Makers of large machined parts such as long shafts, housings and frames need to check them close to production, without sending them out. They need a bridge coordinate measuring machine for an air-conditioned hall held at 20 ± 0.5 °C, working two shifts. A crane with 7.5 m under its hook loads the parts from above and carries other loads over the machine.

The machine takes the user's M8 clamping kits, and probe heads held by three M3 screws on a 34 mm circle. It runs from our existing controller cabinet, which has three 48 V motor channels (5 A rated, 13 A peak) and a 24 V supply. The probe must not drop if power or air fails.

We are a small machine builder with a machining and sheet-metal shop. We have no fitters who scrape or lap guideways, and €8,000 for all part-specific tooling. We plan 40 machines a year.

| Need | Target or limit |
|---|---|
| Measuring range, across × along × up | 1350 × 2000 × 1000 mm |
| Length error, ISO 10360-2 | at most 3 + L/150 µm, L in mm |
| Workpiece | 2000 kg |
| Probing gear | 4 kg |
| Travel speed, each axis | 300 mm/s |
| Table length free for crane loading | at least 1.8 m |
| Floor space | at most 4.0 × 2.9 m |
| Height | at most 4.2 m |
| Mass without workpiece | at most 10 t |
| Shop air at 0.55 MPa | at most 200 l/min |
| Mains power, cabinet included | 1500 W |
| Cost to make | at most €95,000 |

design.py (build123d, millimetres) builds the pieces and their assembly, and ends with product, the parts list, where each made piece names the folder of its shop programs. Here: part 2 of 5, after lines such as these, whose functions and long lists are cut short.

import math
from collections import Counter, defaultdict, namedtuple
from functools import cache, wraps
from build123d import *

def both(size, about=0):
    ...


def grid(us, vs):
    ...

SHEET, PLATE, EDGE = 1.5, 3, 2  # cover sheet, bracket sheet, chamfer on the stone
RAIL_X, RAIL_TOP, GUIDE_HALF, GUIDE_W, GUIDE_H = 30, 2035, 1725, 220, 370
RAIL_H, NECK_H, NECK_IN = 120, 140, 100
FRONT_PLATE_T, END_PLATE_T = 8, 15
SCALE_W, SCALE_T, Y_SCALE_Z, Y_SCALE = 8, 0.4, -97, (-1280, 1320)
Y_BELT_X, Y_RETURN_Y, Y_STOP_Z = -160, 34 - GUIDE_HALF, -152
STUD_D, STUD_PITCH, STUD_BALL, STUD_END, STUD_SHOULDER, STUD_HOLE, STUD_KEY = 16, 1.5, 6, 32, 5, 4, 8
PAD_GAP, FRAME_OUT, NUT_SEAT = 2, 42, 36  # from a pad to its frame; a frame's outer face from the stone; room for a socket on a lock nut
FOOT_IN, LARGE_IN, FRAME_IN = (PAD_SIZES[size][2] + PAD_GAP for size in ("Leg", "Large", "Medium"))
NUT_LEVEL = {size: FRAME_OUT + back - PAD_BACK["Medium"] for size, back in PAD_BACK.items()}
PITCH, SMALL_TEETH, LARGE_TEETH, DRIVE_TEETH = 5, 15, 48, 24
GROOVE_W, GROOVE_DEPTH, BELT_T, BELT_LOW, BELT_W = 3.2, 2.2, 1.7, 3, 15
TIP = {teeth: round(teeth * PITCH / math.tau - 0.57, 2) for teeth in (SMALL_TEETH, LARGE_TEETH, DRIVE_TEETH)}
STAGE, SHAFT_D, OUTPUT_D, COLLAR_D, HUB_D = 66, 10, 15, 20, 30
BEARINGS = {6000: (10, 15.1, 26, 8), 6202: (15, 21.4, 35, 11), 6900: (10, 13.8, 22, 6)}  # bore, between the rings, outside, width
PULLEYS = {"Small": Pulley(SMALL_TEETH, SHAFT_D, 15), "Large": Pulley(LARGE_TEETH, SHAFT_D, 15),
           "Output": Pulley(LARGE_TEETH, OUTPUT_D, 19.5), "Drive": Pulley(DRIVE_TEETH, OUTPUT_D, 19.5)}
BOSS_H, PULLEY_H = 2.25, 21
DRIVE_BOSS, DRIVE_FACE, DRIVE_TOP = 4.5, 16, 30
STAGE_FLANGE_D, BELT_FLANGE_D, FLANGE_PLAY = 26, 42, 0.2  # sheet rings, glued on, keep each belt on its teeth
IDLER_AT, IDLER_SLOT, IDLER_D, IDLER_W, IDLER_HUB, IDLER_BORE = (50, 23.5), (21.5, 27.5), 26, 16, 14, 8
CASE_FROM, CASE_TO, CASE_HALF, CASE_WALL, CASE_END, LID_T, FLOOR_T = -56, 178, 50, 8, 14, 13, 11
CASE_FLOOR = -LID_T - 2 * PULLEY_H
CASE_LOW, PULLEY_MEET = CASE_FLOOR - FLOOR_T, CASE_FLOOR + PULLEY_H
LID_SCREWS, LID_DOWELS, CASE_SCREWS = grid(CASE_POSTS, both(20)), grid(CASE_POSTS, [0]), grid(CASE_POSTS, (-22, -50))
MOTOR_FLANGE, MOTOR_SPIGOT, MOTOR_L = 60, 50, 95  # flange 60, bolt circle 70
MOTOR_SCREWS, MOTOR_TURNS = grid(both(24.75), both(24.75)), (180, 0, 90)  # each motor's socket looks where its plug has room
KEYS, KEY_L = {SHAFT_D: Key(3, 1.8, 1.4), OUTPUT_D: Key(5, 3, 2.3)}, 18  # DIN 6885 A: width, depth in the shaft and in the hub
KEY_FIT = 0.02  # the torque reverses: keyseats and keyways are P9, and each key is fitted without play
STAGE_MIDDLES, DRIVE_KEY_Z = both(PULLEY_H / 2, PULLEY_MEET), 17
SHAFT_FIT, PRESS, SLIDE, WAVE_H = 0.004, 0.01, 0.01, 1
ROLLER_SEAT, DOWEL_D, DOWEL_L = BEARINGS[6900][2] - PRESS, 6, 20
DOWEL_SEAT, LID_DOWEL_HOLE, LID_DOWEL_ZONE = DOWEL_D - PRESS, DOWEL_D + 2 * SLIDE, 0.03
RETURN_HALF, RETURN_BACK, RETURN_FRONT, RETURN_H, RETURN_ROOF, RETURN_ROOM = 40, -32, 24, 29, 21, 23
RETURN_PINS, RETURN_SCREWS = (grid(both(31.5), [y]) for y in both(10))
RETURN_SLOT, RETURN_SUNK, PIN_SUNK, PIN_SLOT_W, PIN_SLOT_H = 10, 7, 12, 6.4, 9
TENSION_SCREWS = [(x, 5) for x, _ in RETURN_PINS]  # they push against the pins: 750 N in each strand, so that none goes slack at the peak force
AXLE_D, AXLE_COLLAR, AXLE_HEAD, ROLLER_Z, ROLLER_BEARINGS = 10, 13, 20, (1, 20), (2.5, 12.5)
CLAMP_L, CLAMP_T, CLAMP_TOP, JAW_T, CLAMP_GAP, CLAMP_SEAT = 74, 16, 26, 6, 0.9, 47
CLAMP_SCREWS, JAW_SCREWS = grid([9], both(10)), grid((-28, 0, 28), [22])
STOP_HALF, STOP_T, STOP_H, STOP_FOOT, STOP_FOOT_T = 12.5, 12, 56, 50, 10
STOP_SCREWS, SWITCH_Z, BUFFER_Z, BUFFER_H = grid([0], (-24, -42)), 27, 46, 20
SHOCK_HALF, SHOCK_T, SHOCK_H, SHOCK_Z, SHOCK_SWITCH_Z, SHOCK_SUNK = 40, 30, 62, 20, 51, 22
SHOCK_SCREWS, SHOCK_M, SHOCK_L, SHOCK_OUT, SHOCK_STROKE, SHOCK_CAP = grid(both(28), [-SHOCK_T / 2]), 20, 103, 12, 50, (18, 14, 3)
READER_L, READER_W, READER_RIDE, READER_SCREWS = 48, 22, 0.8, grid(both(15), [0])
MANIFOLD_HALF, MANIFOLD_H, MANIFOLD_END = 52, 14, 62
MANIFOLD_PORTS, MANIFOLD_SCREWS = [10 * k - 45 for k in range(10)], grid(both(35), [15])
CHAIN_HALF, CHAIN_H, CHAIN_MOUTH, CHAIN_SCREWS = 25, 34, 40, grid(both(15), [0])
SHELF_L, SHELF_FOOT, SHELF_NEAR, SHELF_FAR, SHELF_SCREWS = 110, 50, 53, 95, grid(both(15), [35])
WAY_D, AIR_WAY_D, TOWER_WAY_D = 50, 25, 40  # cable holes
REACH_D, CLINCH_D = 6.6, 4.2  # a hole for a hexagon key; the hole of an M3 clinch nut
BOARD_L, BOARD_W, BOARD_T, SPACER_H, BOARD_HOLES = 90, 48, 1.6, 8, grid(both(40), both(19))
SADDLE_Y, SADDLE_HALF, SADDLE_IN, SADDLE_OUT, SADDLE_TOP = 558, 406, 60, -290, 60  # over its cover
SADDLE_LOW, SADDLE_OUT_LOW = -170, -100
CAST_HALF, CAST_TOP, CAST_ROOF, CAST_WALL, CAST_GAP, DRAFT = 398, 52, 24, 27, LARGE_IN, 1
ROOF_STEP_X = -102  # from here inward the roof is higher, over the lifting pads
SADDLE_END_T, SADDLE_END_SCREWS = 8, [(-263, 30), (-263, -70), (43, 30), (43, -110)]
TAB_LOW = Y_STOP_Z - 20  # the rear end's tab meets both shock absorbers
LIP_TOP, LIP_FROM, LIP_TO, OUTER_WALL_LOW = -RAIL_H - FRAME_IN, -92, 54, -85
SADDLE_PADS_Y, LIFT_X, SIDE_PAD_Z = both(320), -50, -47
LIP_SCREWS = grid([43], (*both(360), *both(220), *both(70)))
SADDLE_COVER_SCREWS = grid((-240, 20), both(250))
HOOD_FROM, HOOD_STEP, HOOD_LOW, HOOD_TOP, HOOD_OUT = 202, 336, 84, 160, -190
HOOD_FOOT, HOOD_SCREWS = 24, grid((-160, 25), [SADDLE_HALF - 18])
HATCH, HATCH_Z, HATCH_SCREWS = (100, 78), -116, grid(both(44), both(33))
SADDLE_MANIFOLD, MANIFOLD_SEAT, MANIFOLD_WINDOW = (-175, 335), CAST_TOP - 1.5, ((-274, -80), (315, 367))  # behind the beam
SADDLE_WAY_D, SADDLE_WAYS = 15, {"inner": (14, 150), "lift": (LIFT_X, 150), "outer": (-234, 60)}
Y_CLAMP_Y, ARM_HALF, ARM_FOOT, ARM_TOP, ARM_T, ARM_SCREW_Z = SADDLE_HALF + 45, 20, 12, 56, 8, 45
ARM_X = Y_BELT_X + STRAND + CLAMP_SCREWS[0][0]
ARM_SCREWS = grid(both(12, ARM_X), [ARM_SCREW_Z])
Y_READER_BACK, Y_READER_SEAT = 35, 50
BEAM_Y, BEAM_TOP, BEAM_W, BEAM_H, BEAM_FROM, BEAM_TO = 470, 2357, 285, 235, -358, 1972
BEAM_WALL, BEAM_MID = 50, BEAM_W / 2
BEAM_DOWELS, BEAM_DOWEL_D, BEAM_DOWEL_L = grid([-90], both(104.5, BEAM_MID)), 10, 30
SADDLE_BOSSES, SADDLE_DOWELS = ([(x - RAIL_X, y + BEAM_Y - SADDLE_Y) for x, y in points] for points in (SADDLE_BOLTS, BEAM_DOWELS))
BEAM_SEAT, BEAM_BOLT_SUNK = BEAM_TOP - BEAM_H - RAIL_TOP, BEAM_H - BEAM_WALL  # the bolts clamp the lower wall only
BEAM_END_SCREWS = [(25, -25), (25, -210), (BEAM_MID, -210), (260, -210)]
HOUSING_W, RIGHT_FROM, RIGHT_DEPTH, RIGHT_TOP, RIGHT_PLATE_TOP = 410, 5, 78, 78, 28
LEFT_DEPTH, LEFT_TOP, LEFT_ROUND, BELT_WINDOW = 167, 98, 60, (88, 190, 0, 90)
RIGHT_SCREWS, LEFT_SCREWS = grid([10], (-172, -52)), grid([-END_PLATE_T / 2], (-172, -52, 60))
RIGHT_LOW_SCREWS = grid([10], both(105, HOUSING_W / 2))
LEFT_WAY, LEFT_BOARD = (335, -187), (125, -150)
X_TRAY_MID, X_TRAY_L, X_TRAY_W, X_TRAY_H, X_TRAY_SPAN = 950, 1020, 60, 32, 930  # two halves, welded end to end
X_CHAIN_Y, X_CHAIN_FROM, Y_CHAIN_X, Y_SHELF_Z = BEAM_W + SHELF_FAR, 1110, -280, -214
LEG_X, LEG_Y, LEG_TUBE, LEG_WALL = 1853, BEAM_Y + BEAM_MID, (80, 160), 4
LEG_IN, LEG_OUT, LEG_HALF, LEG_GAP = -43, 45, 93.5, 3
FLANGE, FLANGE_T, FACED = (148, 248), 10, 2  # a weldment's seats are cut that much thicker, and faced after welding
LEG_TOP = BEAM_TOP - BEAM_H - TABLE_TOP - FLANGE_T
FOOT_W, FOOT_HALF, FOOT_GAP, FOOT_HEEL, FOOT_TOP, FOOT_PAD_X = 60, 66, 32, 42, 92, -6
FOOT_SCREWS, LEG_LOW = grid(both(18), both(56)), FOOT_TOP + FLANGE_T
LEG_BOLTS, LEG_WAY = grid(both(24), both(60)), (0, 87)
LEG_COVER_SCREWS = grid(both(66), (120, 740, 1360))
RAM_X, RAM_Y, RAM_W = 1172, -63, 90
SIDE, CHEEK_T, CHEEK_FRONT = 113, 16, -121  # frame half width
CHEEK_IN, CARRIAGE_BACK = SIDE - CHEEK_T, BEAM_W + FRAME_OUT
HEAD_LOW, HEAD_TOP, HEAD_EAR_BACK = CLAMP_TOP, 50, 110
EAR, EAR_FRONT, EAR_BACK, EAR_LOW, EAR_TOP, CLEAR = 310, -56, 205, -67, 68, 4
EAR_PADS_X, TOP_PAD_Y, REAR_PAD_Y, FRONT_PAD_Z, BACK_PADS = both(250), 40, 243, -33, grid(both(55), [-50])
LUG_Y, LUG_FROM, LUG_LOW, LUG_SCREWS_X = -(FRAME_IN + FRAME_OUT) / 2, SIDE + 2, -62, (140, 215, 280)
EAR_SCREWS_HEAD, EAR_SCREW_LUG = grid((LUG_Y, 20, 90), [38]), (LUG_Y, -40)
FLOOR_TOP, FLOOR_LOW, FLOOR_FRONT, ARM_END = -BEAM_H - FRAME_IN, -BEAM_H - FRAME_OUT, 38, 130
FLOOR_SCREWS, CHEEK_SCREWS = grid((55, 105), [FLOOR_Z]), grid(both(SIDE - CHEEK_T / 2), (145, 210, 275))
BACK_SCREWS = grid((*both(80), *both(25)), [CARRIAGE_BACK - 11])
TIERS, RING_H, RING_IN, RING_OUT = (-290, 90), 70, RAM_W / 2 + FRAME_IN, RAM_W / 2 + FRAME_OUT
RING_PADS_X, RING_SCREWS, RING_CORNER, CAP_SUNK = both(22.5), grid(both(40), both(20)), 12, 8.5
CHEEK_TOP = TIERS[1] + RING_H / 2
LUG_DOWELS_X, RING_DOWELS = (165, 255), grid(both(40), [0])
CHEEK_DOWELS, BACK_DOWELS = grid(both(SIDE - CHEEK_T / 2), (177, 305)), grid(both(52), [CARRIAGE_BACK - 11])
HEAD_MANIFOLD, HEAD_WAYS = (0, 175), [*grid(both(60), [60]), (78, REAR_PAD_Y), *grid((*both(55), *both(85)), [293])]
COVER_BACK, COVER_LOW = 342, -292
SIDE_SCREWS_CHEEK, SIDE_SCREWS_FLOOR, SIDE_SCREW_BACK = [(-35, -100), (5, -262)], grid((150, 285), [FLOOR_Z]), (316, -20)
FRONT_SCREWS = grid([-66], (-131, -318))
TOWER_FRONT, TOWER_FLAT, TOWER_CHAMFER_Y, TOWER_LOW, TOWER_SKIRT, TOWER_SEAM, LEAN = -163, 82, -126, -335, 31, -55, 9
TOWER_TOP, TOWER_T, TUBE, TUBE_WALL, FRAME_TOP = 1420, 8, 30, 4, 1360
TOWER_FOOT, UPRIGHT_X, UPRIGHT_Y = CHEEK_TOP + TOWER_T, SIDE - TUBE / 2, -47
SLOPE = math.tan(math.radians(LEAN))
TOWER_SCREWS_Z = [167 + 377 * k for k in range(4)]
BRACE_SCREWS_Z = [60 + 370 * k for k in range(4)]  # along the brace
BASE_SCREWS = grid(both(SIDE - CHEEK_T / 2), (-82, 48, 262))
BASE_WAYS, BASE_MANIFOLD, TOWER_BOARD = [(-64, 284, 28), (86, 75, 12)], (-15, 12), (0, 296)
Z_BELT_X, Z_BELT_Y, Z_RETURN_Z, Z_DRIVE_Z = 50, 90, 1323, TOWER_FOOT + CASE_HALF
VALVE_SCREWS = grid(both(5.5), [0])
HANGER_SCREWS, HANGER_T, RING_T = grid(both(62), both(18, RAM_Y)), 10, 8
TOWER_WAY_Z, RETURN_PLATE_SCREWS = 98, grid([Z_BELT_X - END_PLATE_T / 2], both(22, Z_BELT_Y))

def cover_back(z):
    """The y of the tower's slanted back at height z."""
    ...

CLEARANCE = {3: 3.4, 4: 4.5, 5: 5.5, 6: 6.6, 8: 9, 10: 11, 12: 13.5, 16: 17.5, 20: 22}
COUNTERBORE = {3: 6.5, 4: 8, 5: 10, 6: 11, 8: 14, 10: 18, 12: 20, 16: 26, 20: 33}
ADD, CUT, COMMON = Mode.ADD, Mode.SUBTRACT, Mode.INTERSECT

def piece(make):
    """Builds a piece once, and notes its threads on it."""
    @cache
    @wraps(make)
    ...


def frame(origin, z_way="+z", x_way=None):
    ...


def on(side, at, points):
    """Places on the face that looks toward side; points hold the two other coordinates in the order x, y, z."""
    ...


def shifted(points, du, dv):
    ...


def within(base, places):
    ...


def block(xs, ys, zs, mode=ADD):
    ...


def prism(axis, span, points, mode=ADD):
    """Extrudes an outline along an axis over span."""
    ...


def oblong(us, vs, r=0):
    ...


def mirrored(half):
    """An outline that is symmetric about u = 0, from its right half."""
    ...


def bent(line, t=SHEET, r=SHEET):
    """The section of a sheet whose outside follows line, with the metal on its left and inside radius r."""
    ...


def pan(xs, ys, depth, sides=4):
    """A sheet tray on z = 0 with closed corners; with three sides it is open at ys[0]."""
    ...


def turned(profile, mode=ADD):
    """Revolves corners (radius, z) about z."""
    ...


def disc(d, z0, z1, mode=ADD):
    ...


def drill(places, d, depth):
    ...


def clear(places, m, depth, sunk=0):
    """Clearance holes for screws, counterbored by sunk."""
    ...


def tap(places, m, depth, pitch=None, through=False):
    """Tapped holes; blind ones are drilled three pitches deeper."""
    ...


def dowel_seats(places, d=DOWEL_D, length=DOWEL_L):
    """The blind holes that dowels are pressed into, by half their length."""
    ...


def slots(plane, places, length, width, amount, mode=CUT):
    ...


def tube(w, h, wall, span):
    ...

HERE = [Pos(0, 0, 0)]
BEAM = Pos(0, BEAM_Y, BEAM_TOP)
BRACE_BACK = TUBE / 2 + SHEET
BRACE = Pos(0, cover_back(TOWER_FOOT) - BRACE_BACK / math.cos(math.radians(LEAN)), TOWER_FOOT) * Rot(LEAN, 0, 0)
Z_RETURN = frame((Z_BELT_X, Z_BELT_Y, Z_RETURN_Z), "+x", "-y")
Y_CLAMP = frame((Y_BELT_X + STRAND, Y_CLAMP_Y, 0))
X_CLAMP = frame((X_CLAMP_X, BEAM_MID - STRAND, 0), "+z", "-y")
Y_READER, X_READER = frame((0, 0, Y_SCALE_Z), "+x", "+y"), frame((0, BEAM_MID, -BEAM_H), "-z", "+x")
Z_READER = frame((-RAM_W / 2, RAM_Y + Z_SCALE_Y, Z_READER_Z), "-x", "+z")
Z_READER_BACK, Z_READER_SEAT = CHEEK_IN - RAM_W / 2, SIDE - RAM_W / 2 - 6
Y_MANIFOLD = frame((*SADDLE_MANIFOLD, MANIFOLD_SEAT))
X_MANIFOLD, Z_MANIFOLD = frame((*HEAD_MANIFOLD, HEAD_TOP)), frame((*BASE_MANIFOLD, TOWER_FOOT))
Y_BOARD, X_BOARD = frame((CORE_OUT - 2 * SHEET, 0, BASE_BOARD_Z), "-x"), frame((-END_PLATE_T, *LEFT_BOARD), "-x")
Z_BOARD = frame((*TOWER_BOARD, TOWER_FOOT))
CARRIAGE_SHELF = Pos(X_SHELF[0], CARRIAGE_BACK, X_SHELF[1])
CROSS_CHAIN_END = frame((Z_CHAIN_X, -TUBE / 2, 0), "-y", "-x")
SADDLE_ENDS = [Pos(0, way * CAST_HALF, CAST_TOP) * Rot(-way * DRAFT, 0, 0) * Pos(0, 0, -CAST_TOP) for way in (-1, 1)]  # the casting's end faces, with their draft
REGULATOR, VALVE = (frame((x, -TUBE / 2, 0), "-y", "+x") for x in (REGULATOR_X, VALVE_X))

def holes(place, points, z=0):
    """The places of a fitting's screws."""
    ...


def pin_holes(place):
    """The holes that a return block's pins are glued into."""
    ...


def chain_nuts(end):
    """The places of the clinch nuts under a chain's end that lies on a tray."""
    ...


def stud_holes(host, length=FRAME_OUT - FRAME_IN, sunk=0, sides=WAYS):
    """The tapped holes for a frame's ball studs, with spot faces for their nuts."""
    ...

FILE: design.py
# ---------------------------------------------------------------- belt drive
def pulley_profile(kind):
    """A pulley's blank: a boss on each side of the toothed rim; the drive pulley has seats for its flanges, and a hub."""
    teeth, bore, boss_d = PULLEYS[kind]
    tip, r, hub = TIP[teeth], boss_d / 2, HUB_D / 2
    if kind != "Drive":
        return [(bore / 2, 0), (r, 0), (r, BOSS_H), (tip, BOSS_H), (tip, PULLEY_H - BOSS_H), (r, PULLEY_H - BOSS_H), (r, PULLEY_H), (bore / 2, PULLEY_H)]
    return [(bore / 2, 0), (r, 0), (r, DRIVE_BOSS - SHEET), (hub, DRIVE_BOSS - SHEET), (hub, DRIVE_BOSS), (tip, DRIVE_BOSS), (tip, DRIVE_BOSS + DRIVE_FACE),
            (hub, DRIVE_BOSS + DRIVE_FACE), (hub, DRIVE_TOP - 0.5), (hub - 0.5, DRIVE_TOP), (bore / 2, DRIVE_TOP)]


def tooth_grooves(teeth, low, top):
    ring = [Rot(0, 0, 360 * k / teeth) * Pos(TIP[teeth] - GROOVE_DEPTH + 3, 0) for k in range(teeth)]
    slots(Plane.XY.offset(low), ring, 6, GROOVE_W, top - low)


def keyway(bore):
    """The width and the reach of a DIN 6885 hub keyway, P9."""
    return KEYS[bore].width - KEY_FIT, bore / 2 + KEYS[bore].hub


DRIVE_SET_Z = (DRIVE_BOSS + DRIVE_FACE + DRIVE_TOP) / 2
SHAFT_LOW, LAY_TOP, DRIVE_LOW = CASE_FLOOR - BEARINGS[6000][3], BEARINGS[6000][3] - LID_T, BEARINGS[6202][3] - LID_T


@piece
def make_pulley(kind):
    (teeth, bore, _), profile = PULLEYS[kind], pulley_profile(kind)
    width, reach = keyway(bore)
    with BuildPart() as part:
        turned(profile)
        tooth_grooves(teeth, *(z for r, z in profile if r == TIP[teeth]))
        block((0, reach), both(width / 2), (0, profile[-1][1]), CUT)
        if kind == "Drive":
            tap(on("+x", HUB_D / 2, [(0, DRIVE_SET_Z)]), 4, (HUB_D - bore) / 2, through=True)
    return part.part


@piece
def make_flange(seat, outside):
    with BuildPart() as part:
        disc(outside, 0, SHEET)
        disc(seat + FLANGE_PLAY, 0, SHEET, CUT)
    return part.part


def keyseats(d, heights, mode=CUT, tight=KEY_FIT):
    width, seat, _ = KEYS[d]
    slots(Plane.YZ.offset(d / 2 - seat), [Pos(0, z) * Rot(0, 0, 90) for z in heights], KEY_L, width - tight, width, mode)


def shaft_profile(top, r, *collar):
    return [(0, SHAFT_LOW), (SEAT_R - 0.5, SHAFT_LOW), (SEAT_R, SHAFT_LOW + 0.5), *collar, (r, top - 0.5), (r - 0.5, top), (0, top)]


SEAT_R, OUTPUT_R = (SHAFT_D + SHAFT_FIT) / 2, (OUTPUT_D + SHAFT_FIT) / 2
LAY_SHAFT_PROFILE = shaft_profile(LAY_TOP, SEAT_R)
OUTPUT_SHAFT_PROFILE = shaft_profile(DRIVE_LOW + DRIVE_TOP, OUTPUT_R, (SEAT_R, CASE_FLOOR), (OUTPUT_D / 2, CASE_FLOOR), (OUTPUT_D / 2, CASE_FLOOR + 1),
                                     (COLLAR_D / 2, CASE_FLOOR + 1), (COLLAR_D / 2, PULLEY_MEET), (OUTPUT_R, PULLEY_MEET))
OUTPUT_KEYS = (STAGE_MIDDLES[1], DRIVE_KEY_Z)


@piece
def make_lay_shaft():
    with BuildPart() as part:
        turned(LAY_SHAFT_PROFILE)
        keyseats(SHAFT_D, STAGE_MIDDLES)
    return part.part


@piece
def make_output_shaft():
    with BuildPart() as part:
        turned(OUTPUT_SHAFT_PROFILE)
        keyseats(OUTPUT_D, OUTPUT_KEYS)
    return part.part


IDLER_DROPS = [-LID_T - z - IDLER_W / 2 for z in STAGE_MIDDLES]  # from the lid to each idler, the motor's stage first


def idler_post_profile(drop):
    r, low = (IDLER_BORE + PRESS) / 2, -drop - IDLER_W
    return [(0, low), (r - 0.5, low), (r, low + 0.5), (r, -drop), (IDLER_HUB / 2, -drop), (IDLER_HUB / 2, 0), (0, 0)]


@piece
def make_idler_post(drop):
    with BuildPart() as part:
        turned(idler_post_profile(drop))
        tap(HERE, 5, 13)
    return part.part


SHAFTS = grid((0, STAGE), [0])
CASE_ROOM = oblong((CASE_FROM + CASE_END, CASE_TO - CASE_END), both(CASE_HALF - CASE_WALL), 20)
SEAT_6000, SEAT_6202 = (BEARINGS[name][2] + SLIDE for name in (6000, 6202))  # the outer rings slide, so the lid lifts off by hand
IDLERS_X = (STAGE + IDLER_AT[0], IDLER_AT[0])


@piece
def make_reducer_case():
    with BuildPart() as part:
        prism("z", (CASE_LOW, -LID_T), oblong((CASE_FROM, CASE_TO), both(CASE_HALF), 3))
        prism("z", (CASE_FLOOR, 0), CASE_ROOM, CUT)
        drill(on("+z", CASE_FLOOR, SHAFTS), SEAT_6000, BEARINGS[6000][3] + WAVE_H)
        drill(on("+z", CASE_FLOOR, SHAFTS), 20, FLOOR_T)
        drill(on("+z", CASE_FLOOR, [(2 * STAGE, 0)]), MOTOR_SPIGOT, FLOOR_T)
        tap(on("-z", CASE_LOW, shifted(MOTOR_SCREWS, 2 * STAGE, 0)), 5, FLOOR_T, through=True)
        tap(on("+z", -LID_T, LID_SCREWS), 5, 14)
        dowel_seats(on("+z", -LID_T, LID_DOWELS))
        tap(on("+y", CASE_HALF, CASE_SCREWS) + on("-y", -CASE_HALF, CASE_SCREWS), 6, 14)
    return part.part


@piece
def make_reducer_lid():
    with BuildPart() as part:
        prism("z", (-LID_T, 0), oblong((CASE_FROM, CASE_TO), both(CASE_HALF), 3))
        for shaft, name, seat, hole in zip(SHAFTS, (6202, 6000), (SEAT_6202, SEAT_6000), (28, 20)):
            drill(on("-z", -LID_T, [shaft]), seat, BEARINGS[name][3])
            drill(on("-z", -LID_T, [shaft]), hole, LID_T)
        slots(Plane.XY, [Pos(x, sum(IDLER_SLOT) / 2) * Rot(0, 0, 90) for x in IDLERS_X], IDLER_SLOT[1] - IDLER_SLOT[0] + CLEARANCE[5], CLEARANCE[5], -LID_T)
        clear(on("+z", 0, LID_SCREWS), 5, LID_T, 5.5)
        drill(on("-z", -LID_T, LID_DOWELS), LID_DOWEL_HOLE, LID_T)
    return part.part


@piece
def make_return_block():
    with BuildPart() as part:
        prism("z", (0, RETURN_H), oblong(both(RETURN_HALF), (RETURN_BACK, RETURN_FRONT), 3))
        slots(Plane.XY, [Pos(0, RETURN_FRONT) * Rot(0, 0, 90)], 2 * (RETURN_FRONT + RETURN_ROOM), 2 * RETURN_ROOM, RETURN_ROOF)
        along = [Pos(*p) * Rot(0, 0, 90) for p in RETURN_SCREWS]
        slots(Plane.XY, along, RETURN_SLOT + CLEARANCE[6], CLEARANCE[6], RETURN_H)
        slots(Plane.XY.offset(RETURN_H), along, RETURN_SLOT + COUNTERBORE[6], COUNTERBORE[6], -RETURN_SUNK)
        slots(Plane.XY, [Pos(*p) * Rot(0, 0, 90) for p in RETURN_PINS], RETURN_SLOT + PIN_SLOT_W, PIN_SLOT_W, PIN_SLOT_H)
        tap(on("-y", RETURN_BACK, TENSION_SCREWS), 5, 17, through=True)
        disc(AXLE_HEAD, RETURN_ROOF, RETURN_H, CUT)
    return part.part


AXLE_SHOULDER = ROLLER_BEARINGS[1] + BEARINGS[6900][3]
AXLE_R, AXLE_HEAD_R = (AXLE_D - 2 * SLIDE) / 2, (AXLE_HEAD + 4 * PRESS) / 2  # the 6900 bearings slip on, with retaining compound
AXLE_PROFILE = [(0, 2), (AXLE_R - 0.5, 2), (AXLE_R, 2.5), (AXLE_R, AXLE_SHOULDER), (AXLE_COLLAR / 2, AXLE_SHOULDER), (AXLE_COLLAR / 2, RETURN_ROOF),
                (AXLE_HEAD_R, RETURN_ROOF), (AXLE_HEAD_R, RETURN_H - 1), (AXLE_HEAD_R - 0.4, RETURN_H), (0, RETURN_H)]
ROLLER_RIM, ROLLER_BORE = (ROLLER_Z[0] + SHEET, ROLLER_Z[1] - SHEET), 18
ROLLER_RIB = (ROLLER_BEARINGS[0] + BEARINGS[6900][3], ROLLER_BEARINGS[1])


@piece
def make_return_axle():
    with BuildPart() as part:
        turned(AXLE_PROFILE)
    return part.part


@piece
def make_return_roller():
    with BuildPart() as part:
        disc(HUB_D, *ROLLER_Z)
        disc(2 * TIP[DRIVE_TEETH], *ROLLER_RIM)
        tooth_grooves(DRIVE_TEETH, *ROLLER_RIM)
        disc(ROLLER_SEAT, ROLLER_Z[0], ROLLER_RIB[0], CUT)  # seats for 6900 bearings
        disc(ROLLER_SEAT, ROLLER_RIB[1], ROLLER_Z[1], CUT)
        disc(ROLLER_BORE, *ROLLER_RIB, CUT)
    return part.part


@piece
def make_belt_clamp():
    with BuildPart() as part:
        prism("z", (BELT_LOW, CLAMP_TOP), oblong((CLAMP_GAP, CLAMP_GAP + CLAMP_T), both(CLAMP_L / 2), 1))
        tap(on("+z", CLAMP_TOP, CLAMP_SCREWS), 5, 12)
        tap(on("-x", CLAMP_GAP, JAW_SCREWS), 4, CLAMP_T, through=True)
    return part.part


JAW_LAND, JAW_GROOVE_END, JAW_GROOVES = BELT_LOW + BELT_W + 0.5, BELT_LOW + BELT_W, [PITCH * (k - 6.5) for k in range(14)]


@piece
def make_clamp_jaw():
    with BuildPart() as part:
        prism("x", (CLAMP_GAP - JAW_T, CLAMP_GAP), oblong(both(CLAMP_L / 2), (BELT_LOW, CLAMP_TOP - 0.3), 1))
        block(both(CLAMP_GAP), both(CLAMP_L), (0, JAW_LAND), CUT)
        teeth = [Pos(y, JAW_GROOVE_END - 12) * Rot(0, 0, 90) for y in JAW_GROOVES]  # they take seven teeth of each belt end
        slots(Plane.YZ.offset(-CLAMP_GAP), teeth, 24, GROOVE_W, -GROOVE_DEPTH)
        clear(on("-x", CLAMP_GAP - JAW_T, JAW_SCREWS), 4, JAW_T)
    return part.part


@piece
def make_stop_block():
    with BuildPart() as part:
        prism("x", both(STOP_HALF), [(0, 0), (0, STOP_H, 2), (-STOP_T, STOP_H, 2), (-STOP_T, STOP_FOOT_T, 5.5), (-STOP_FOOT, STOP_FOOT_T, 1), (-STOP_FOOT, 0)])
        clear(on("+z", STOP_FOOT_T, STOP_SCREWS), 5, STOP_FOOT_T)
        tap(on("+y", 0, [(0, SWITCH_Z)]), 12, STOP_T, 1, through=True)
        tap(on("+y", 0, [(0, BUFFER_Z)]), 6, STOP_T, through=True)
    return part.part


@piece
def make_shock_block():
    with BuildPart() as part:
        prism("y", (-SHOCK_T, 0), oblong(both(SHOCK_HALF), (0, SHOCK_H), 1))
        clear(on("+z", SHOCK_H, SHOCK_SCREWS), 8, SHOCK_H, SHOCK_SUNK)
        tap(on("+y", 0, [(0, SHOCK_Z)]), SHOCK_M, SHOCK_T, 1.5, through=True)
        tap(on("+y", 0, [(0, SHOCK_SWITCH_Z)]), 12, SHOCK_T, 1, through=True)
    return part.part


@piece
def make_chain_bracket():
    with BuildPart() as part:
        prism("x", both(CHAIN_HALF), bent([(0, SHELF_FOOT), (0, 0), (SHELF_L, 0)], PLATE, PLATE))
        clear(on("+y", PLATE, SHELF_SCREWS), 6, PLATE)
        tap(on("+z", PLATE, shifted(CHAIN_SCREWS, 0, SHELF_FAR) + grid([0], both(15, SHELF_NEAR))), 3, PLATE, through=True)
    return part.part


# ---------------------------------------------------------------- saddle
def saddle_casting(stock=0):
    """The saddle as cast, parted at its top face, with stock on the bosses and on the seat of the lip."""
    lean = math.tan(math.radians(DRAFT))
    inner, outer = CAST_GAP + CAST_WALL, -GUIDE_W - CAST_GAP - CAST_WALL
    low = LIP_TOP - stock
    with BuildPart() as part:
        prism("y", both(CAST_HALF), [
            (outer, CAST_TOP), (outer + lean * (CAST_TOP - OUTER_WALL_LOW), OUTER_WALL_LOW, 4),
            (-GUIDE_W - CAST_GAP - lean * (CAST_ROOF - OUTER_WALL_LOW), OUTER_WALL_LOW, 4), (-GUIDE_W - CAST_GAP, CAST_ROOF, 8),
            (ROOF_STEP_X - 8, CAST_ROOF, 5), (ROOF_STEP_X, LARGE_IN, 5),
            (CAST_GAP, LARGE_IN, 8), (CAST_GAP + lean * (LARGE_IN - low), low), (inner - lean * (CAST_TOP - low), low), (inner, CAST_TOP)])
        prism("x", (outer - 1, inner + 1), mirrored([(CAST_HALF - lean * (CAST_TOP - low), low), (CAST_HALF, CAST_TOP)]), COMMON)
        for points, r, top in ((SADDLE_BOSSES, 22, BEAM_SEAT), (SADDLE_DOWELS, 14, BEAM_SEAT), (SADDLE_COVER_SCREWS, 11, SADDLE_TOP - SHEET)):
            with Locations(*on("+z", CAST_TOP, points)):
                height = top + stock - CAST_TOP
                Cone(r, r - 2 * lean * height, height, align=(Align.CENTER, Align.CENTER, Align.MIN))
        fillet(part.edges().filter_by(GeomType.CIRCLE).filter_by_position(Axis.Z, CAST_TOP, CAST_TOP), 3)
    return part.part


MANIFOLD_POCKET = oblong(both(MANIFOLD_END + 6, SADDLE_MANIFOLD[0]), (SADDLE_MANIFOLD[1] - 14, SADDLE_MANIFOLD[1] + 26), 7)
READER_POCKET = oblong((Y_READER_BACK - 20, Y_READER_BACK), both(READER_L / 2 + 14), 8.5)
READER_POCKET_TOP = Y_SCALE_Z + READER_W / 2 + 2


def saddle_end_screws(rise):
    return within(SADDLE_ENDS[0], on("-y", -rise, SADDLE_END_SCREWS)) + within(SADDLE_ENDS[1], on("+y", rise, SADDLE_END_SCREWS))


def arm_screws(rise):
    return within(SADDLE_ENDS[1], on("+y", rise, ARM_SCREWS))


@piece
def make_saddle():
    casting = saddle_casting()
    with BuildPart() as part:
        add(casting)
        stud_holes("saddle", NUT_LEVEL["Large"] - LARGE_IN, CAST_GAP + CAST_WALL - NUT_LEVEL["Large"])
        tap(on("+z", BEAM_SEAT, SADDLE_BOSSES), 12, 34)
        dowel_seats(on("+z", BEAM_SEAT, SADDLE_DOWELS), BEAM_DOWEL_D, BEAM_DOWEL_L)
        tap(on("+z", SADDLE_TOP - SHEET, SADDLE_COVER_SCREWS), 5, 12)
        tap(on("-z", LIP_TOP, LIP_SCREWS), 8, 22)
        tap(saddle_end_screws(0), 5, 15)
        tap(arm_screws(0), 6, 17)
        prism("z", (MANIFOLD_SEAT, CAST_TOP), MANIFOLD_POCKET, CUT)
        tap(holes(Y_MANIFOLD, MANIFOLD_SCREWS), 4, 10)
        prism("z", (LIP_TOP, READER_POCKET_TOP), READER_POCKET, CUT)
        clear(holes(Y_READER, READER_SCREWS, CAST_GAP + CAST_WALL), 4, CAST_WALL, CAST_GAP + CAST_WALL - Y_READER_SEAT)
        drill(on("+z", CAST_TOP, SADDLE_WAYS.values()), SADDLE_WAY_D, CAST_TOP)
    return part.part


@piece
def make_saddle_lip():
    with BuildPart() as part:
        prism("z", (-RAIL_H - FRAME_OUT, LIP_TOP), oblong((LIP_FROM, LIP_TO), both(CAST_HALF - 6), 4))
        stud_holes("lip")
        clear(on("+z", LIP_TOP, LIP_SCREWS), 8, FRAME_OUT - FRAME_IN)
    return part.part


COVER_NUTS = on("-x", SADDLE_IN - SHEET, shifted(HATCH_SCREWS, 0, HATCH_Z)) + on("-z", SADDLE_TOP - SHEET, HOOD_SCREWS)


@piece
def make_saddle_cover():
    with BuildPart() as part:
        prism("y", both(SADDLE_HALF), bent([(SADDLE_IN, SADDLE_LOW), (SADDLE_IN, SADDLE_TOP), (SADDLE_OUT, SADDLE_TOP), (SADDLE_OUT, SADDLE_OUT_LOW)]))
        prism("z", (CAST_TOP, SADDLE_TOP), oblong((-255, 25), both(BEAM_MID - 1, LEG_Y - SADDLE_Y), 6), CUT)
        drill([side for x, way in ((SADDLE_IN, "+x"), (SADDLE_OUT, "-x")) for side in on(way, x, grid(SADDLE_PADS_Y, [SIDE_PAD_Z]))], NUT_SEAT, SHEET)
        drill(on("+z", SADDLE_TOP, grid([LIFT_X], SADDLE_PADS_Y)), NUT_SEAT, SHEET)  # over the lifting pads' studs
        prism("z", (CAST_TOP, SADDLE_TOP), oblong(*MANIFOLD_WINDOW, 6), CUT)
        clear(on("+z", SADDLE_TOP, SADDLE_COVER_SCREWS), 5, SHEET)
        prism("x", (SADDLE_IN - SHEET, SADDLE_IN), oblong(both(34), both(28, HATCH_Z), 4), CUT)
        drill(COVER_NUTS, CLINCH_D, SHEET)
    return part.part


@piece
def make_saddle_end(rear=False):
    """It comes off for the pads. The rear one reaches down to the shock absorbers, and lies under the belt arm."""
    with BuildPart() as part:
        hook, belt, gap = LIP_FROM - CLEAR, both(26, Y_BELT_X), CLEAR + 1
        inner, outer, top, low = SADDLE_IN - 2, SADDLE_OUT + 2, SADDLE_TOP - 2, TAB_LOW if rear else SADDLE_OUT_LOW
        prism("y", (0, SADDLE_END_T), [
            (inner, SADDLE_LOW, 1), (inner, top, 3), (outer, top, 3), (outer, low, 1),
            (-GUIDE_W - gap, low, 1), (-GUIDE_W - gap, CLEAR, 1), (belt[0], CLEAR, 1), (belt[0], 22, 2), (belt[1], 22, 2), (belt[1], CLEAR, 1),
            (gap, CLEAR, 1), (gap, -RAIL_H - gap, 1), (hook, -RAIL_H - gap, 1), (hook, SADDLE_LOW, 1)])
        clear(on("+y", SADDLE_END_T, SADDLE_END_SCREWS), 5, SADDLE_END_T)
        if rear:
            clear(on("+y", SADDLE_END_T, ARM_SCREWS), 6, SADDLE_END_T)
    return part.part


@piece
def make_belt_arm():
    """It holds the Y belt's clamp behind the saddle, in reach of a key."""
    def face(rise, z, r=0):
        lean = math.radians(DRAFT)
        return CAST_HALF + rise / math.cos(lean) - (CAST_TOP - z) * math.tan(lean), z, r

    with BuildPart() as part:
        front, tip, top = SADDLE_END_T + ARM_FOOT, Y_CLAMP_Y + 20, CLAMP_TOP + ARM_T
        prism("x", both(ARM_HALF, ARM_X), [face(SADDLE_END_T, CLAMP_TOP), (tip, CLAMP_TOP, 1), (tip, top, 2), face(front, top, 5.5),
                                           face(front, ARM_TOP, 2), face(SADDLE_END_T, ARM_TOP, 1)])
        clear(arm_screws(front), 6, ARM_FOOT)
        clear(holes(Y_CLAMP, CLAMP_SCREWS, top), 5, ARM_T)
    return part.part


@piece
def make_saddle_hood():
    with BuildPart() as part:
        inner, back, rise = SADDLE_IN - 2 * SHEET, SADDLE_HALF - SHEET, SADDLE_TOP + 2 * SHEET
        prism("z", (rise, HOOD_TOP), bent([(inner, HOOD_FROM), (inner, back), (HOOD_OUT, back)]))
        prism("x", (HOOD_OUT, inner - 4 * SHEET), bent([(back - HOOD_FOOT, SADDLE_TOP), (back, SADDLE_TOP), (back, HOOD_TOP)]))
        clear(on("+z", SADDLE_TOP + SHEET, HOOD_SCREWS), 3, SHEET)
        prism("x", both(SHEET, inner), [(HOOD_FROM, HOOD_LOW), (HOOD_STEP, HOOD_LOW, 4), (HOOD_STEP, HOOD_TOP), (HOOD_FROM, HOOD_TOP)], CUT)
    return part.part


@piece
def make_reader_hatch():
    with BuildPart() as part:
        prism("x", (0, SHEET), oblong(both(HATCH[0] / 2), both(HATCH[1] / 2), 2))
        clear(on("+x", SHEET, HATCH_SCREWS), 3, SHEET)
        drill(on("+x", SHEET, shifted(READER_SCREWS, 0, Y_SCALE_Z - HATCH_Z)), 8, SHEET)
    return part.part


# ---------------------------------------------------------------- leg and beam ends
@piece
def make_leg_tube():
    with BuildPart() as part:
        tube(*LEG_TUBE, LEG_WALL, (LEG_LOW, LEG_TOP))
        tap(on("-x", -LEG_TUBE[0] / 2, LEG_COVER_SCREWS), 4, LEG_WALL, through=True)
    return part.part


@piece
def make_leg_sole():
    with BuildPart() as part:
        prism("z", (FOOT_TOP, LEG_LOW), oblong(*(both(size / 2 - 2) for size in LEG_TUBE), 6))
        disc(40, FOOT_TOP, LEG_LOW, CUT)
        tap(on("-z", FOOT_TOP, FOOT_SCREWS), 6, FLANGE_T, through=True)
    return part.part

@piece
def make_leg_flange():
    with BuildPart() as part:
        prism("z", (0, FLANGE_T), oblong(both(FLANGE[0] / 2), both(FLANGE[1] / 2), 3))
        tap(on("+z", FLANGE_T, LEG_BOLTS), 10, FLANGE_T, through=True)
        drill(on("+z", FLANGE_T, [LEG_WAY]), 10, FLANGE_T)
    return part.part


@piece
def make_leg_foot():
    """A stirrup: spanner and key reach the stud from the side."""
    with BuildPart() as part:
        prism("x", both(FOOT_W / 2), mirrored([(FOOT_GAP, FOOT_IN, 3), (FOOT_GAP + 16, FOOT_HEEL, 11), (FOOT_HALF, FOOT_HEEL, 2),
                                               (FOOT_HALF, FOOT_TOP, 2), (FOOT_GAP, FOOT_TOP, 2), (FOOT_GAP, NUT_LEVEL["Leg"], 11)]))
        stud_holes("foot", NUT_LEVEL["Leg"] - FOOT_IN)
        clear(on("+z", FOOT_TOP, FOOT_SCREWS), 6, FOOT_TOP - FOOT_HEEL)
    return part.part


@piece
def make_leg_cover():
    with BuildPart() as part:
        lip = LEG_IN + SHEET
        half = [(lip, 35 - LEG_HALF), (lip, -LEG_HALF), (LEG_OUT, -LEG_HALF)]
        prism("z", (LEG_GAP, LEG_TOP - 0.5), bent(half + [(x, -y) for x, y in reversed(half)], r=5))
        block((LEG_IN, 0), both(LEG_HALF - 10), (0, FOOT_HEEL + 10), CUT)  # the pad slides out here
        clear(on("-x", lip, LEG_COVER_SCREWS), 4, SHEET)
    return part.part


@piece
def make_leg_panel():
    with BuildPart() as part:
        prism("x", (LEG_IN, LEG_IN + SHEET), oblong(both(LEG_HALF - 7), (FOOT_IN + 1, LEG_TOP - 0.5), 2))
        clear(on("-x", LEG_IN, LEG_COVER_SCREWS), 4, SHEET)
    return part.part


@piece
def make_right_plate():
    with BuildPart() as part:
        prism("x", (0, END_PLATE_T), oblong((SHEET, HOUSING_W - SHEET), (SHEET - BEAM_H, RIGHT_PLATE_TOP), 4))
        prism("x", (0, END_PLATE_T), oblong((BEAM_WALL, HOUSING_W - BEAM_WALL), (BEAM_WALL - BEAM_H, -BEAM_WALL), 20), CUT)
        clear(on("+x", END_PLATE_T, BEAM_END_SCREWS), 8, END_PLATE_T)
        drill(on("+x", END_PLATE_T, shifted(TENSION_SCREWS, BEAM_MID, 0)), REACH_D, END_PLATE_T)
        tap(on("-y", SHEET, RIGHT_SCREWS) + on("+y", HOUSING_W - SHEET, RIGHT_SCREWS) + on("-z", SHEET - BEAM_H, RIGHT_LOW_SCREWS), 3, 8)
    return part.part


RIGHT_HOUSING = frame((RIGHT_FROM + RIGHT_DEPTH, HOUSING_W / 2, 0), "-x", "-y")


@piece
def make_right_housing():
    with BuildPart() as part:
        pan(both(HOUSING_W / 2), (-BEAM_H, RIGHT_TOP), RIGHT_DEPTH)
        screws = [(z, RIGHT_FROM + RIGHT_DEPTH - x) for x, z in RIGHT_SCREWS]
        clear(on("+x", HOUSING_W / 2, screws) + on("-x", -HOUSING_W / 2, screws), 3, SHEET)
        clear(on("-y", -BEAM_H, [(HOUSING_W / 2 - y, RIGHT_FROM + RIGHT_DEPTH - x) for x, y in RIGHT_LOW_SCREWS]), 3, SHEET)
    return part.part


@piece
def make_left_plate():
    with BuildPart() as part:
        span = (-END_PLATE_T, 0)
        prism("x", span, oblong((SHEET, HOUSING_W - SHEET), (SHEET - BEAM_H, LEFT_TOP - SHEET), 2))
        prism("x", span, oblong(BELT_WINDOW[:2], BELT_WINDOW[2:], 7), CUT)
        drill(on("+x", 0, [LEFT_WAY]), WAY_D, END_PLATE_T)
        clear(on("-x", -END_PLATE_T, BEAM_END_SCREWS), 8, END_PLATE_T)
        clear(on("+x", 0, shifted(CASE_SCREWS, BEAM_MID, 0)), 6, END_PLATE_T, 7)
        tap(holes(X_BOARD, BOARD_HOLES), 3, 10)
        tap(on("-y", SHEET, LEFT_SCREWS) + on("+y", HOUSING_W - SHEET, LEFT_SCREWS), 3, 8)
    return part.part


@piece
def make_left_housing():
    with BuildPart() as part:
        prism("y", (SHEET, HOUSING_W - SHEET), bent([(0, LEFT_TOP), (-LEFT_DEPTH, LEFT_TOP, LEFT_ROUND - SHEET), (-LEFT_DEPTH, -BEAM_H), (0, -BEAM_H)]))
    return part.part


@piece
def make_left_housing_side():
    with BuildPart() as part:
        prism("y", (0, SHEET), [(0, LEFT_TOP), (-LEFT_DEPTH, LEFT_TOP, LEFT_ROUND), (-LEFT_DEPTH, -BEAM_H, 2 * SHEET), (0, -BEAM_H)])
        clear(on("+y", SHEET, LEFT_SCREWS), 3, SHEET)
    return part.part


X_TRAYS = [BEAM * Pos(X_TRAY_MID, X_CHAIN_Y, PLATE - BEAM_H) * Rot(0, 0, turn) for turn in (180, 0)]
X_TRAY_SCREWS = holes(Pos(X_TRAY_SPAN, 0, SHEET), CHAIN_SCREWS)


@piece
def make_x_tray():
    with BuildPart() as part:
        half = X_TRAY_W / 2
        prism("x", (0, X_TRAY_L), bent([(-half, X_TRAY_H), (-half, 0), (half, 0), (half, X_TRAY_H)]))
        clear(X_TRAY_SCREWS, 3, SHEET)
        drill(chain_nuts(frame((X_CHAIN_FROM - X_TRAY_MID, 0, SHEET), "+z", "-y")), CLINCH_D, SHEET)
    return part.part


# ---------------------------------------------------------------- carriage
LUG_SCREWS, LUG_DOWELS = (grid([way * x for way in (-1, 1) for x in xs], [LUG_Y]) for xs in (LUG_SCREWS_X, LUG_DOWELS_X))
EAR_END = EAR - SHEET


@piece
def make_carriage_head():
    with BuildPart() as part:
        thick = HEAD_TOP - HEAD_LOW
        prism("z", (HEAD_LOW, HEAD_TOP), mirrored([(SIDE + 1, 6, 8.5), (SIDE + 1, -FRAME_OUT, 2), (EAR_END, -FRAME_OUT, 2),
              (EAR_END, HEAD_EAR_BACK, 4), (SIDE, EAR_BACK - 15, 12), (SIDE, CARRIAGE_BACK, 2)]))
        stud_holes("head", FRAME_OUT - HEAD_LOW, HEAD_TOP - FRAME_OUT)
        clear(on("+z", HEAD_TOP, LUG_SCREWS + CHEEK_SCREWS + BACK_SCREWS), 8, thick)
        drill(on("+z", HEAD_TOP, LUG_DOWELS + CHEEK_DOWELS + BACK_DOWELS), DOWEL_D, thick)
        clear(holes(X_CLAMP, CLAMP_SCREWS, HEAD_TOP), 5, thick, HEAD_TOP - CLAMP_SEAT)
        tap(holes(X_MANIFOLD, MANIFOLD_SCREWS), 4, 10)
        drill(on("+z", HEAD_TOP, HEAD_WAYS), 13.5, thick)
        tap(on("+x", EAR_END, EAR_SCREWS_HEAD) + on("-x", -EAR_END, EAR_SCREWS_HEAD), 4, 12)
    return part.part


@piece
def make_pad_lug():
    with BuildPart() as part:
        half = (FRAME_OUT - FRAME_IN) / 2
        prism("y", both(half), [(LUG_FROM + 10, HEAD_LOW), (LUG_FROM + 10, -10, 2), (EAR_PADS_X[1] - 50, LUG_LOW, 10), (EAR_END, LUG_LOW, 2), (EAR_END, HEAD_LOW)])
        tap(on("-y", -half, [(EAR_PADS_X[1], FRONT_PAD_Z)]), STUD_D, 2 * half, STUD_PITCH, through=True)
        tap(on("+z", HEAD_LOW, grid(LUG_SCREWS_X, [0])), 8, 20)
        dowel_seats(on("+z", HEAD_LOW, grid(LUG_DOWELS_X, [0])))
        tap(on("+x", EAR_END, [(0, EAR_SCREW_LUG[1])]), 4, 12)
    return part.part


@piece
def make_carriage_back():
    with BuildPart() as part:
        prism("y", (BEAM_W + FRAME_IN, CARRIAGE_BACK), oblong(both(SIDE), (FLOOR_TOP, HEAD_LOW), 1))
        stud_holes("back")
        tap(on("+z", HEAD_LOW, BACK_SCREWS) + on("-z", FLOOR_TOP, BACK_SCREWS), 8, 20)
        dowel_seats(on("+z", HEAD_LOW, BACK_DOWELS) + on("-z", FLOOR_TOP, BACK_DOWELS))
        tap(within(CARRIAGE_SHELF, on("+y", 0, SHELF_SCREWS)), 6, 15)
        tap(on("+x", SIDE, [SIDE_SCREW_BACK]) + on("-x", -SIDE, [SIDE_SCREW_BACK]), 4, 12)
    return part.part


@piece
def make_carriage_floor():
    with BuildPart() as part:
        thick = FLOOR_TOP - FLOOR_LOW
        prism("z", (FLOOR_LOW, FLOOR_TOP), mirrored([(CHEEK_IN, FLOOR_FRONT, 2), (CHEEK_IN, ARM_END + 9, 8.5), (SIDE, ARM_END + 9, 2), (SIDE, CARRIAGE_BACK, 2)]))
        stud_holes("floor")
        clear(on("+z", FLOOR_TOP, BACK_SCREWS), 8, thick)
        drill(on("+z", FLOOR_TOP, BACK_DOWELS), DOWEL_D, thick)
        clear(holes(X_READER, READER_SCREWS, FRAME_OUT), 4, thick, 2)
        for side, way in (("+x", 1), ("-x", -1)):
            tap(on(side, way * CHEEK_IN, FLOOR_SCREWS), 8, 20)
            tap(on(side, way * SIDE, SIDE_SCREWS_FLOOR), 4, 12)
    return part.part


CHEEK_BOLTS = [p for z in TIERS for p in shifted(RING_SCREWS, RAM_Y, z)] + FLOOR_SCREWS
TIER_DOWELS = [p for z in TIERS for p in shifted(RING_DOWELS, RAM_Y, z)]


@piece
def make_cheek(way):
    side, low, nose = "+x" if way > 0 else "-x", TIERS[0] - RING_H / 2, -CLEAR - 2
    with BuildPart() as part:
        prism("x", sorted((way * CHEEK_IN, way * SIDE)), [
            (CHEEK_FRONT, low, 2), (RAM_Y + RING_OUT, low, 2), (RAM_Y + RING_OUT, FLOOR_LOW - 8, 8.5), (ARM_END, FLOOR_LOW - 8, 2),
            (ARM_END, FLOOR_TOP + 12, 2), (nose, FLOOR_TOP + 12, 8.5), (nose, HEAD_TOP, 6.5), (CARRIAGE_BACK, HEAD_TOP, 2),
            (CARRIAGE_BACK, CHEEK_TOP, 2), (CHEEK_FRONT, CHEEK_TOP, 2)])
        drill(on(side, way * SIDE, grid([RAM_Y], TIERS)), NUT_SEAT, CHEEK_T)
        clear(on(side, way * SIDE, CHEEK_BOLTS), 8, CHEEK_T, CAP_SUNK)
        drill(on(side, way * SIDE, TIER_DOWELS), DOWEL_D, CHEEK_T)
        tap(on(side, way * SIDE, SIDE_SCREWS_CHEEK + FRONT_SCREWS), 4, CHEEK_T, through=True)
        tap(on("-z", HEAD_TOP, [p for p in CHEEK_SCREWS if p[0] * way > 0]), 8, 20)
        dowel_seats(on("-z", HEAD_TOP, [p for p in CHEEK_DOWELS if p[0] * way > 0]))
        tap(on("+z", CHEEK_TOP, [p for p in BASE_SCREWS if p[0] * way > 0]), 6, 16)
        if way < 0:
            clear(holes(Z_READER, READER_SCREWS, SIDE - RAM_W / 2), 4, CHEEK_T, SIDE - RAM_W / 2 - Z_READER_SEAT)
    return part.part


@piece
def make_guide_ring():
    with BuildPart() as part:
        span, chamfer_size = both(RING_H / 2), CHEEK_FRONT - RAM_Y + RING_OUT
        prism("z", span, mirrored([(CHEEK_IN - chamfer_size, -RING_OUT, 3), (CHEEK_IN, chamfer_size - RING_OUT, 3), (CHEEK_IN, RING_OUT, 3)]))
        prism("z", span, oblong(both(RING_IN), both(RING_IN), RING_CORNER), CUT)
        stud_holes("lower ring", sides=("+y", "-y"))
        stud_holes("lower ring", sunk=CHEEK_IN - RING_OUT, sides=("+x", "-x"))
        tap(on("+x", CHEEK_IN, RING_SCREWS) + on("-x", -CHEEK_IN, RING_SCREWS), 8, 20)
        dowel_seats(on("+x", CHEEK_IN, RING_DOWELS) + on("-x", -CHEEK_IN, RING_DOWELS))
    return part.part


@piece
def make_reader_block(back):
    with BuildPart() as part:
        prism("z", (FRAME_IN, back), oblong(both(READER_L / 2), both(READER_W / 2), 2))
        clear(on("-z", FRAME_IN, READER_SCREWS), 4, back - FRAME_IN)
    return part.part


SIDE_SCREWS = SIDE_SCREWS_CHEEK + SIDE_SCREWS_FLOOR + [SIDE_SCREW_BACK]


@piece
def make_side_cover():
    with BuildPart() as part:
        back, low = BEAM_W + CLEAR, -BEAM_H - CLEAR
        prism("x", (0, PLATE), [(EAR_FRONT, COVER_LOW), (COVER_BACK, COVER_LOW, 2), (COVER_BACK, EAR_TOP), (EAR_BACK + 1, EAR_TOP), (EAR_BACK + 1, CLEAR),
                                (back, CLEAR, 3), (back, low, 3), (-CLEAR, low, 3), (-CLEAR, EAR_LOW - 0.5), (EAR_FRONT, EAR_LOW - 0.5)])
        clear(on("+x", PLATE, SIDE_SCREWS), 4, PLATE)
    return part.part


EAR_COVER_L = EAR_END - SIDE - PLATE - 0.5


@piece
def make_ear_cover():
    with BuildPart() as part:
        prism("x", (0, EAR_COVER_L), bent([(EAR_BACK, CLEAR), (EAR_BACK, EAR_TOP), (EAR_FRONT, EAR_TOP), (EAR_FRONT, EAR_LOW), (-CLEAR, EAR_LOW)]))
    return part.part


@piece
def make_ear_end():
    with BuildPart() as part:
        belt, r = both(27, BEAM_MID), 2 * SHEET
        prism("x", (0, SHEET), [(EAR_FRONT, EAR_LOW, r), (-CLEAR, EAR_LOW), (-CLEAR, CLEAR, 1), (belt[0], CLEAR), (belt[0], 22, 2), (belt[1], 22, 2),
                                (belt[1], CLEAR), (EAR_BACK, CLEAR), (EAR_BACK, EAR_TOP, r), (EAR_FRONT, EAR_TOP, r)])
        clear(on("+x", SHEET, EAR_SCREWS_HEAD + [EAR_SCREW_LUG]), 4, SHEET)
    return part.part


# ---------------------------------------------------------------- tower
Z_CASE_SCREWS = [(Z_BELT_X + z, Z_BELT_Y + u) for u, z in CASE_SCREWS]
BRACE_L = (FRAME_TOP - TOWER_FOOT) / math.cos(math.radians(LEAN))


@piece
def make_tower_base():
    with BuildPart() as part:
        window = (RING_IN, RAM_Y + RING_IN, 10)
        prism("z", (CHEEK_TOP, TOWER_FOOT), mirrored([window, (RING_IN, CHEEK_FRONT, 3), (SIDE, CHEEK_FRONT, 3), (SIDE, CARRIAGE_BACK + 3, 3)]))
        clear(on("+z", TOWER_FOOT, BASE_SCREWS + Z_CASE_SCREWS), 6, TOWER_T)
        for x, y, d in BASE_WAYS:
            drill(on("+z", TOWER_FOOT, [(x, y)]), d, TOWER_T)
        tap(holes(Z_MANIFOLD, MANIFOLD_SCREWS), 4, TOWER_T, through=True)
        tap(holes(Z_BOARD, BOARD_HOLES), 3, TOWER_T, through=True)
    return part.part


@piece
def make_upright():
    with BuildPart() as part:
        tube(TUBE, TUBE, TUBE_WALL, (TOWER_FOOT, FRAME_TOP))
        tap(on("-x", -TUBE / 2, grid([0], TOWER_SCREWS_Z)), 4, TUBE_WALL, through=True)
    return part.part


@piece
def make_stop_pad():
    """Welded to an upright, whose wall is too thin for a stop block's screws."""
    with BuildPart() as part:
        prism("z", (-TOWER_T, 0), oblong(both(STOP_HALF), (-STOP_FOOT, 0), 2))
        tap(on("+z", 0, STOP_SCREWS), 5, TOWER_T, through=True)
    return part.part


@piece
def make_brace():
    with BuildPart() as part:
        tube(TUBE, TUBE, TUBE_WALL, (-TUBE, BRACE_L + TUBE))
        prism("x", both(TUBE), [(y, z - y * SLOPE) for y, z in ((-TUBE, 0), (TUBE, 0), (TUBE, BRACE_L), (-TUBE, BRACE_L))], COMMON)
        tap(on("-x", -TUBE / 2, grid([0], BRACE_SCREWS_Z)) + on("+x", TUBE / 2, grid([0], BRACE_SCREWS_Z)), 4, TUBE_WALL, through=True)
    return part.part


@piece
def make_cross_tube():
    with BuildPart() as part:
        prism("x", both(SIDE - TUBE), oblong(both(TUBE / 2), both(TUBE / 2), 2 * TUBE_WALL))
        prism("x", both(SIDE - TUBE), oblong(both(TUBE / 2 - TUBE_WALL), both(TUBE / 2 - TUBE_WALL), TUBE_WALL), CUT)
        tap(holes(CROSS_CHAIN_END, CHAIN_SCREWS) + holes(REGULATOR, CHAIN_SCREWS) + holes(VALVE, VALVE_SCREWS), 3, TUBE_WALL, through=True)
    return part.part


@piece
def make_tower_top():
    with BuildPart() as part:
        span = (FRAME_TOP, FRAME_TOP + TOWER_T)
        prism("z", span, oblong(both(SIDE), (CHEEK_FRONT - 3, round(cover_back(span[1])) - 3), 3))
        prism("z", span, oblong(both(RAM_W / 2 + CLEAR), both(RAM_W / 2 + CLEAR, RAM_Y), 4), CUT)
        tap(on("+z", span[1], HANGER_SCREWS), 6, TOWER_T, through=True)
        clear(on("+z", span[1], RETURN_PLATE_SCREWS), 6, TOWER_T)
        drill(on("+z", span[1], [(Z_BELT_X + z, Z_BELT_Y + x) for x, z in TENSION_SCREWS]), REACH_D, TOWER_T)
    return part.part


@piece
def make_return_plate():
    with BuildPart() as part:
        prism("x", (Z_BELT_X - END_PLATE_T, Z_BELT_X), oblong(both(RETURN_HALF + 2, Z_BELT_Y), (Z_RETURN_Z - RETURN_FRONT - 6, FRAME_TOP), 1))
        tap(holes(Z_RETURN, RETURN_SCREWS), 6, END_PLATE_T, through=True)
        tap(on("+z", FRAME_TOP, RETURN_PLATE_SCREWS), 6, 15)
        pin_holes(Z_RETURN)
    return part.part


HANGER_LOW = FRAME_TOP + TOWER_T


@piece
def make_rod_hanger():
    with BuildPart() as part:
        prism("z", (0, HANGER_T), oblong(both(75), both(30), 6))
        disc(14, 0, HANGER_T, CUT)
        clear(on("+z", HANGER_T, shifted(HANGER_SCREWS, 0, -RAM_Y)), 6, HANGER_T)
    return part.part


@piece
def make_damping_ring():
    with BuildPart() as part:
        disc(30, 0, RING_T)
        disc(12.5, 0, RING_T, CUT)
    return part.part


TOWER_WAY = frame((0, TUBE / 2, TOWER_WAY_Z - TOWER_FOOT), "+y")
TOWER_HALF, TOWER_LAP = SIDE + SHEET, UPRIGHT_Y + TUBE / 2 - 3


@piece
def make_tower_front():
    with BuildPart() as part:
        half = [(TOWER_FLAT, TOWER_FRONT), (TOWER_HALF, TOWER_CHAMFER_Y), (TOWER_HALF, TOWER_SKIRT)]
        prism("z", (TOWER_LOW, TOWER_TOP), bent([(-x, y) for x, y in reversed(half)] + half, r=2))
        prism("x", both(EAR), [(TOWER_SKIRT, COVER_LOW - 1), (EAR_FRONT - 0.5, COVER_LOW - 1), (EAR_FRONT - 0.5, EAR_TOP + 1), (TOWER_LAP, EAR_TOP + 1),
                               (TOWER_LAP, TOWER_TOP), (TOWER_SKIRT, TOWER_TOP)], CUT)
        screws = FRONT_SCREWS + grid([UPRIGHT_Y], TOWER_SCREWS_Z)
        clear(on("+x", TOWER_HALF, screws) + on("-x", -TOWER_HALF, screws), 4, SHEET)
    return part.part


TOWER_SIDE_SCREWS = grid([UPRIGHT_Y], TOWER_SCREWS_Z) + [tuple((BRACE * Pos(0, 0, z)).position)[1:] for z in BRACE_SCREWS_Z]


@piece
def make_tower_side():
    with BuildPart() as part:
        low = EAR_TOP + 0.5
        prism("x", (0, SHEET), [(TOWER_SEAM, low), (cover_back(low), low), (cover_back(TOWER_TOP), TOWER_TOP), (TOWER_SEAM, TOWER_TOP)])
        clear(on("+x", SHEET, TOWER_SIDE_SCREWS), 4, SHEET)
    return part.part


@piece
def make_tower_back():
    with BuildPart() as part:
        prism("z", (-62, BRACE_L + 57), bent([(TOWER_HALF, -12), (TOWER_HALF, BRACE_BACK), (-TOWER_HALF, BRACE_BACK), (-TOWER_HALF, -12)]))
        clear(on("+x", TOWER_HALF, grid([0], BRACE_SCREWS_Z)) + on("-x", -TOWER_HALF, grid([0], BRACE_SCREWS_Z)), 4, SHEET)
        drill([TOWER_WAY * Pos(0, 0, SHEET)], TOWER_WAY_D, SHEET)
    return part.part


@piece
def make_tower_lid():
    with BuildPart() as part:
        prism("z", (0, SHEET), mirrored([(TOWER_FLAT, TOWER_FRONT, 3.5), (TOWER_HALF, TOWER_CHAMFER_Y, 3.5), (TOWER_HALF, round(cover_back(TOWER_TOP)), 2)]))
    return part.part


@piece
def make_tower_floor():
    with BuildPart() as part:
        mouth = RAM_W / 2 + CLEAR
        prism("z", (-SHEET, 0), mirrored([(TOWER_FLAT, TOWER_FRONT, 3.5), (TOWER_HALF, TOWER_CHAMFER_Y, 3.5), (TOWER_HALF, TOWER_SKIRT),
                                          (mouth, TOWER_SKIRT), (mouth, RAM_Y - mouth, 3)]))
    return part.part
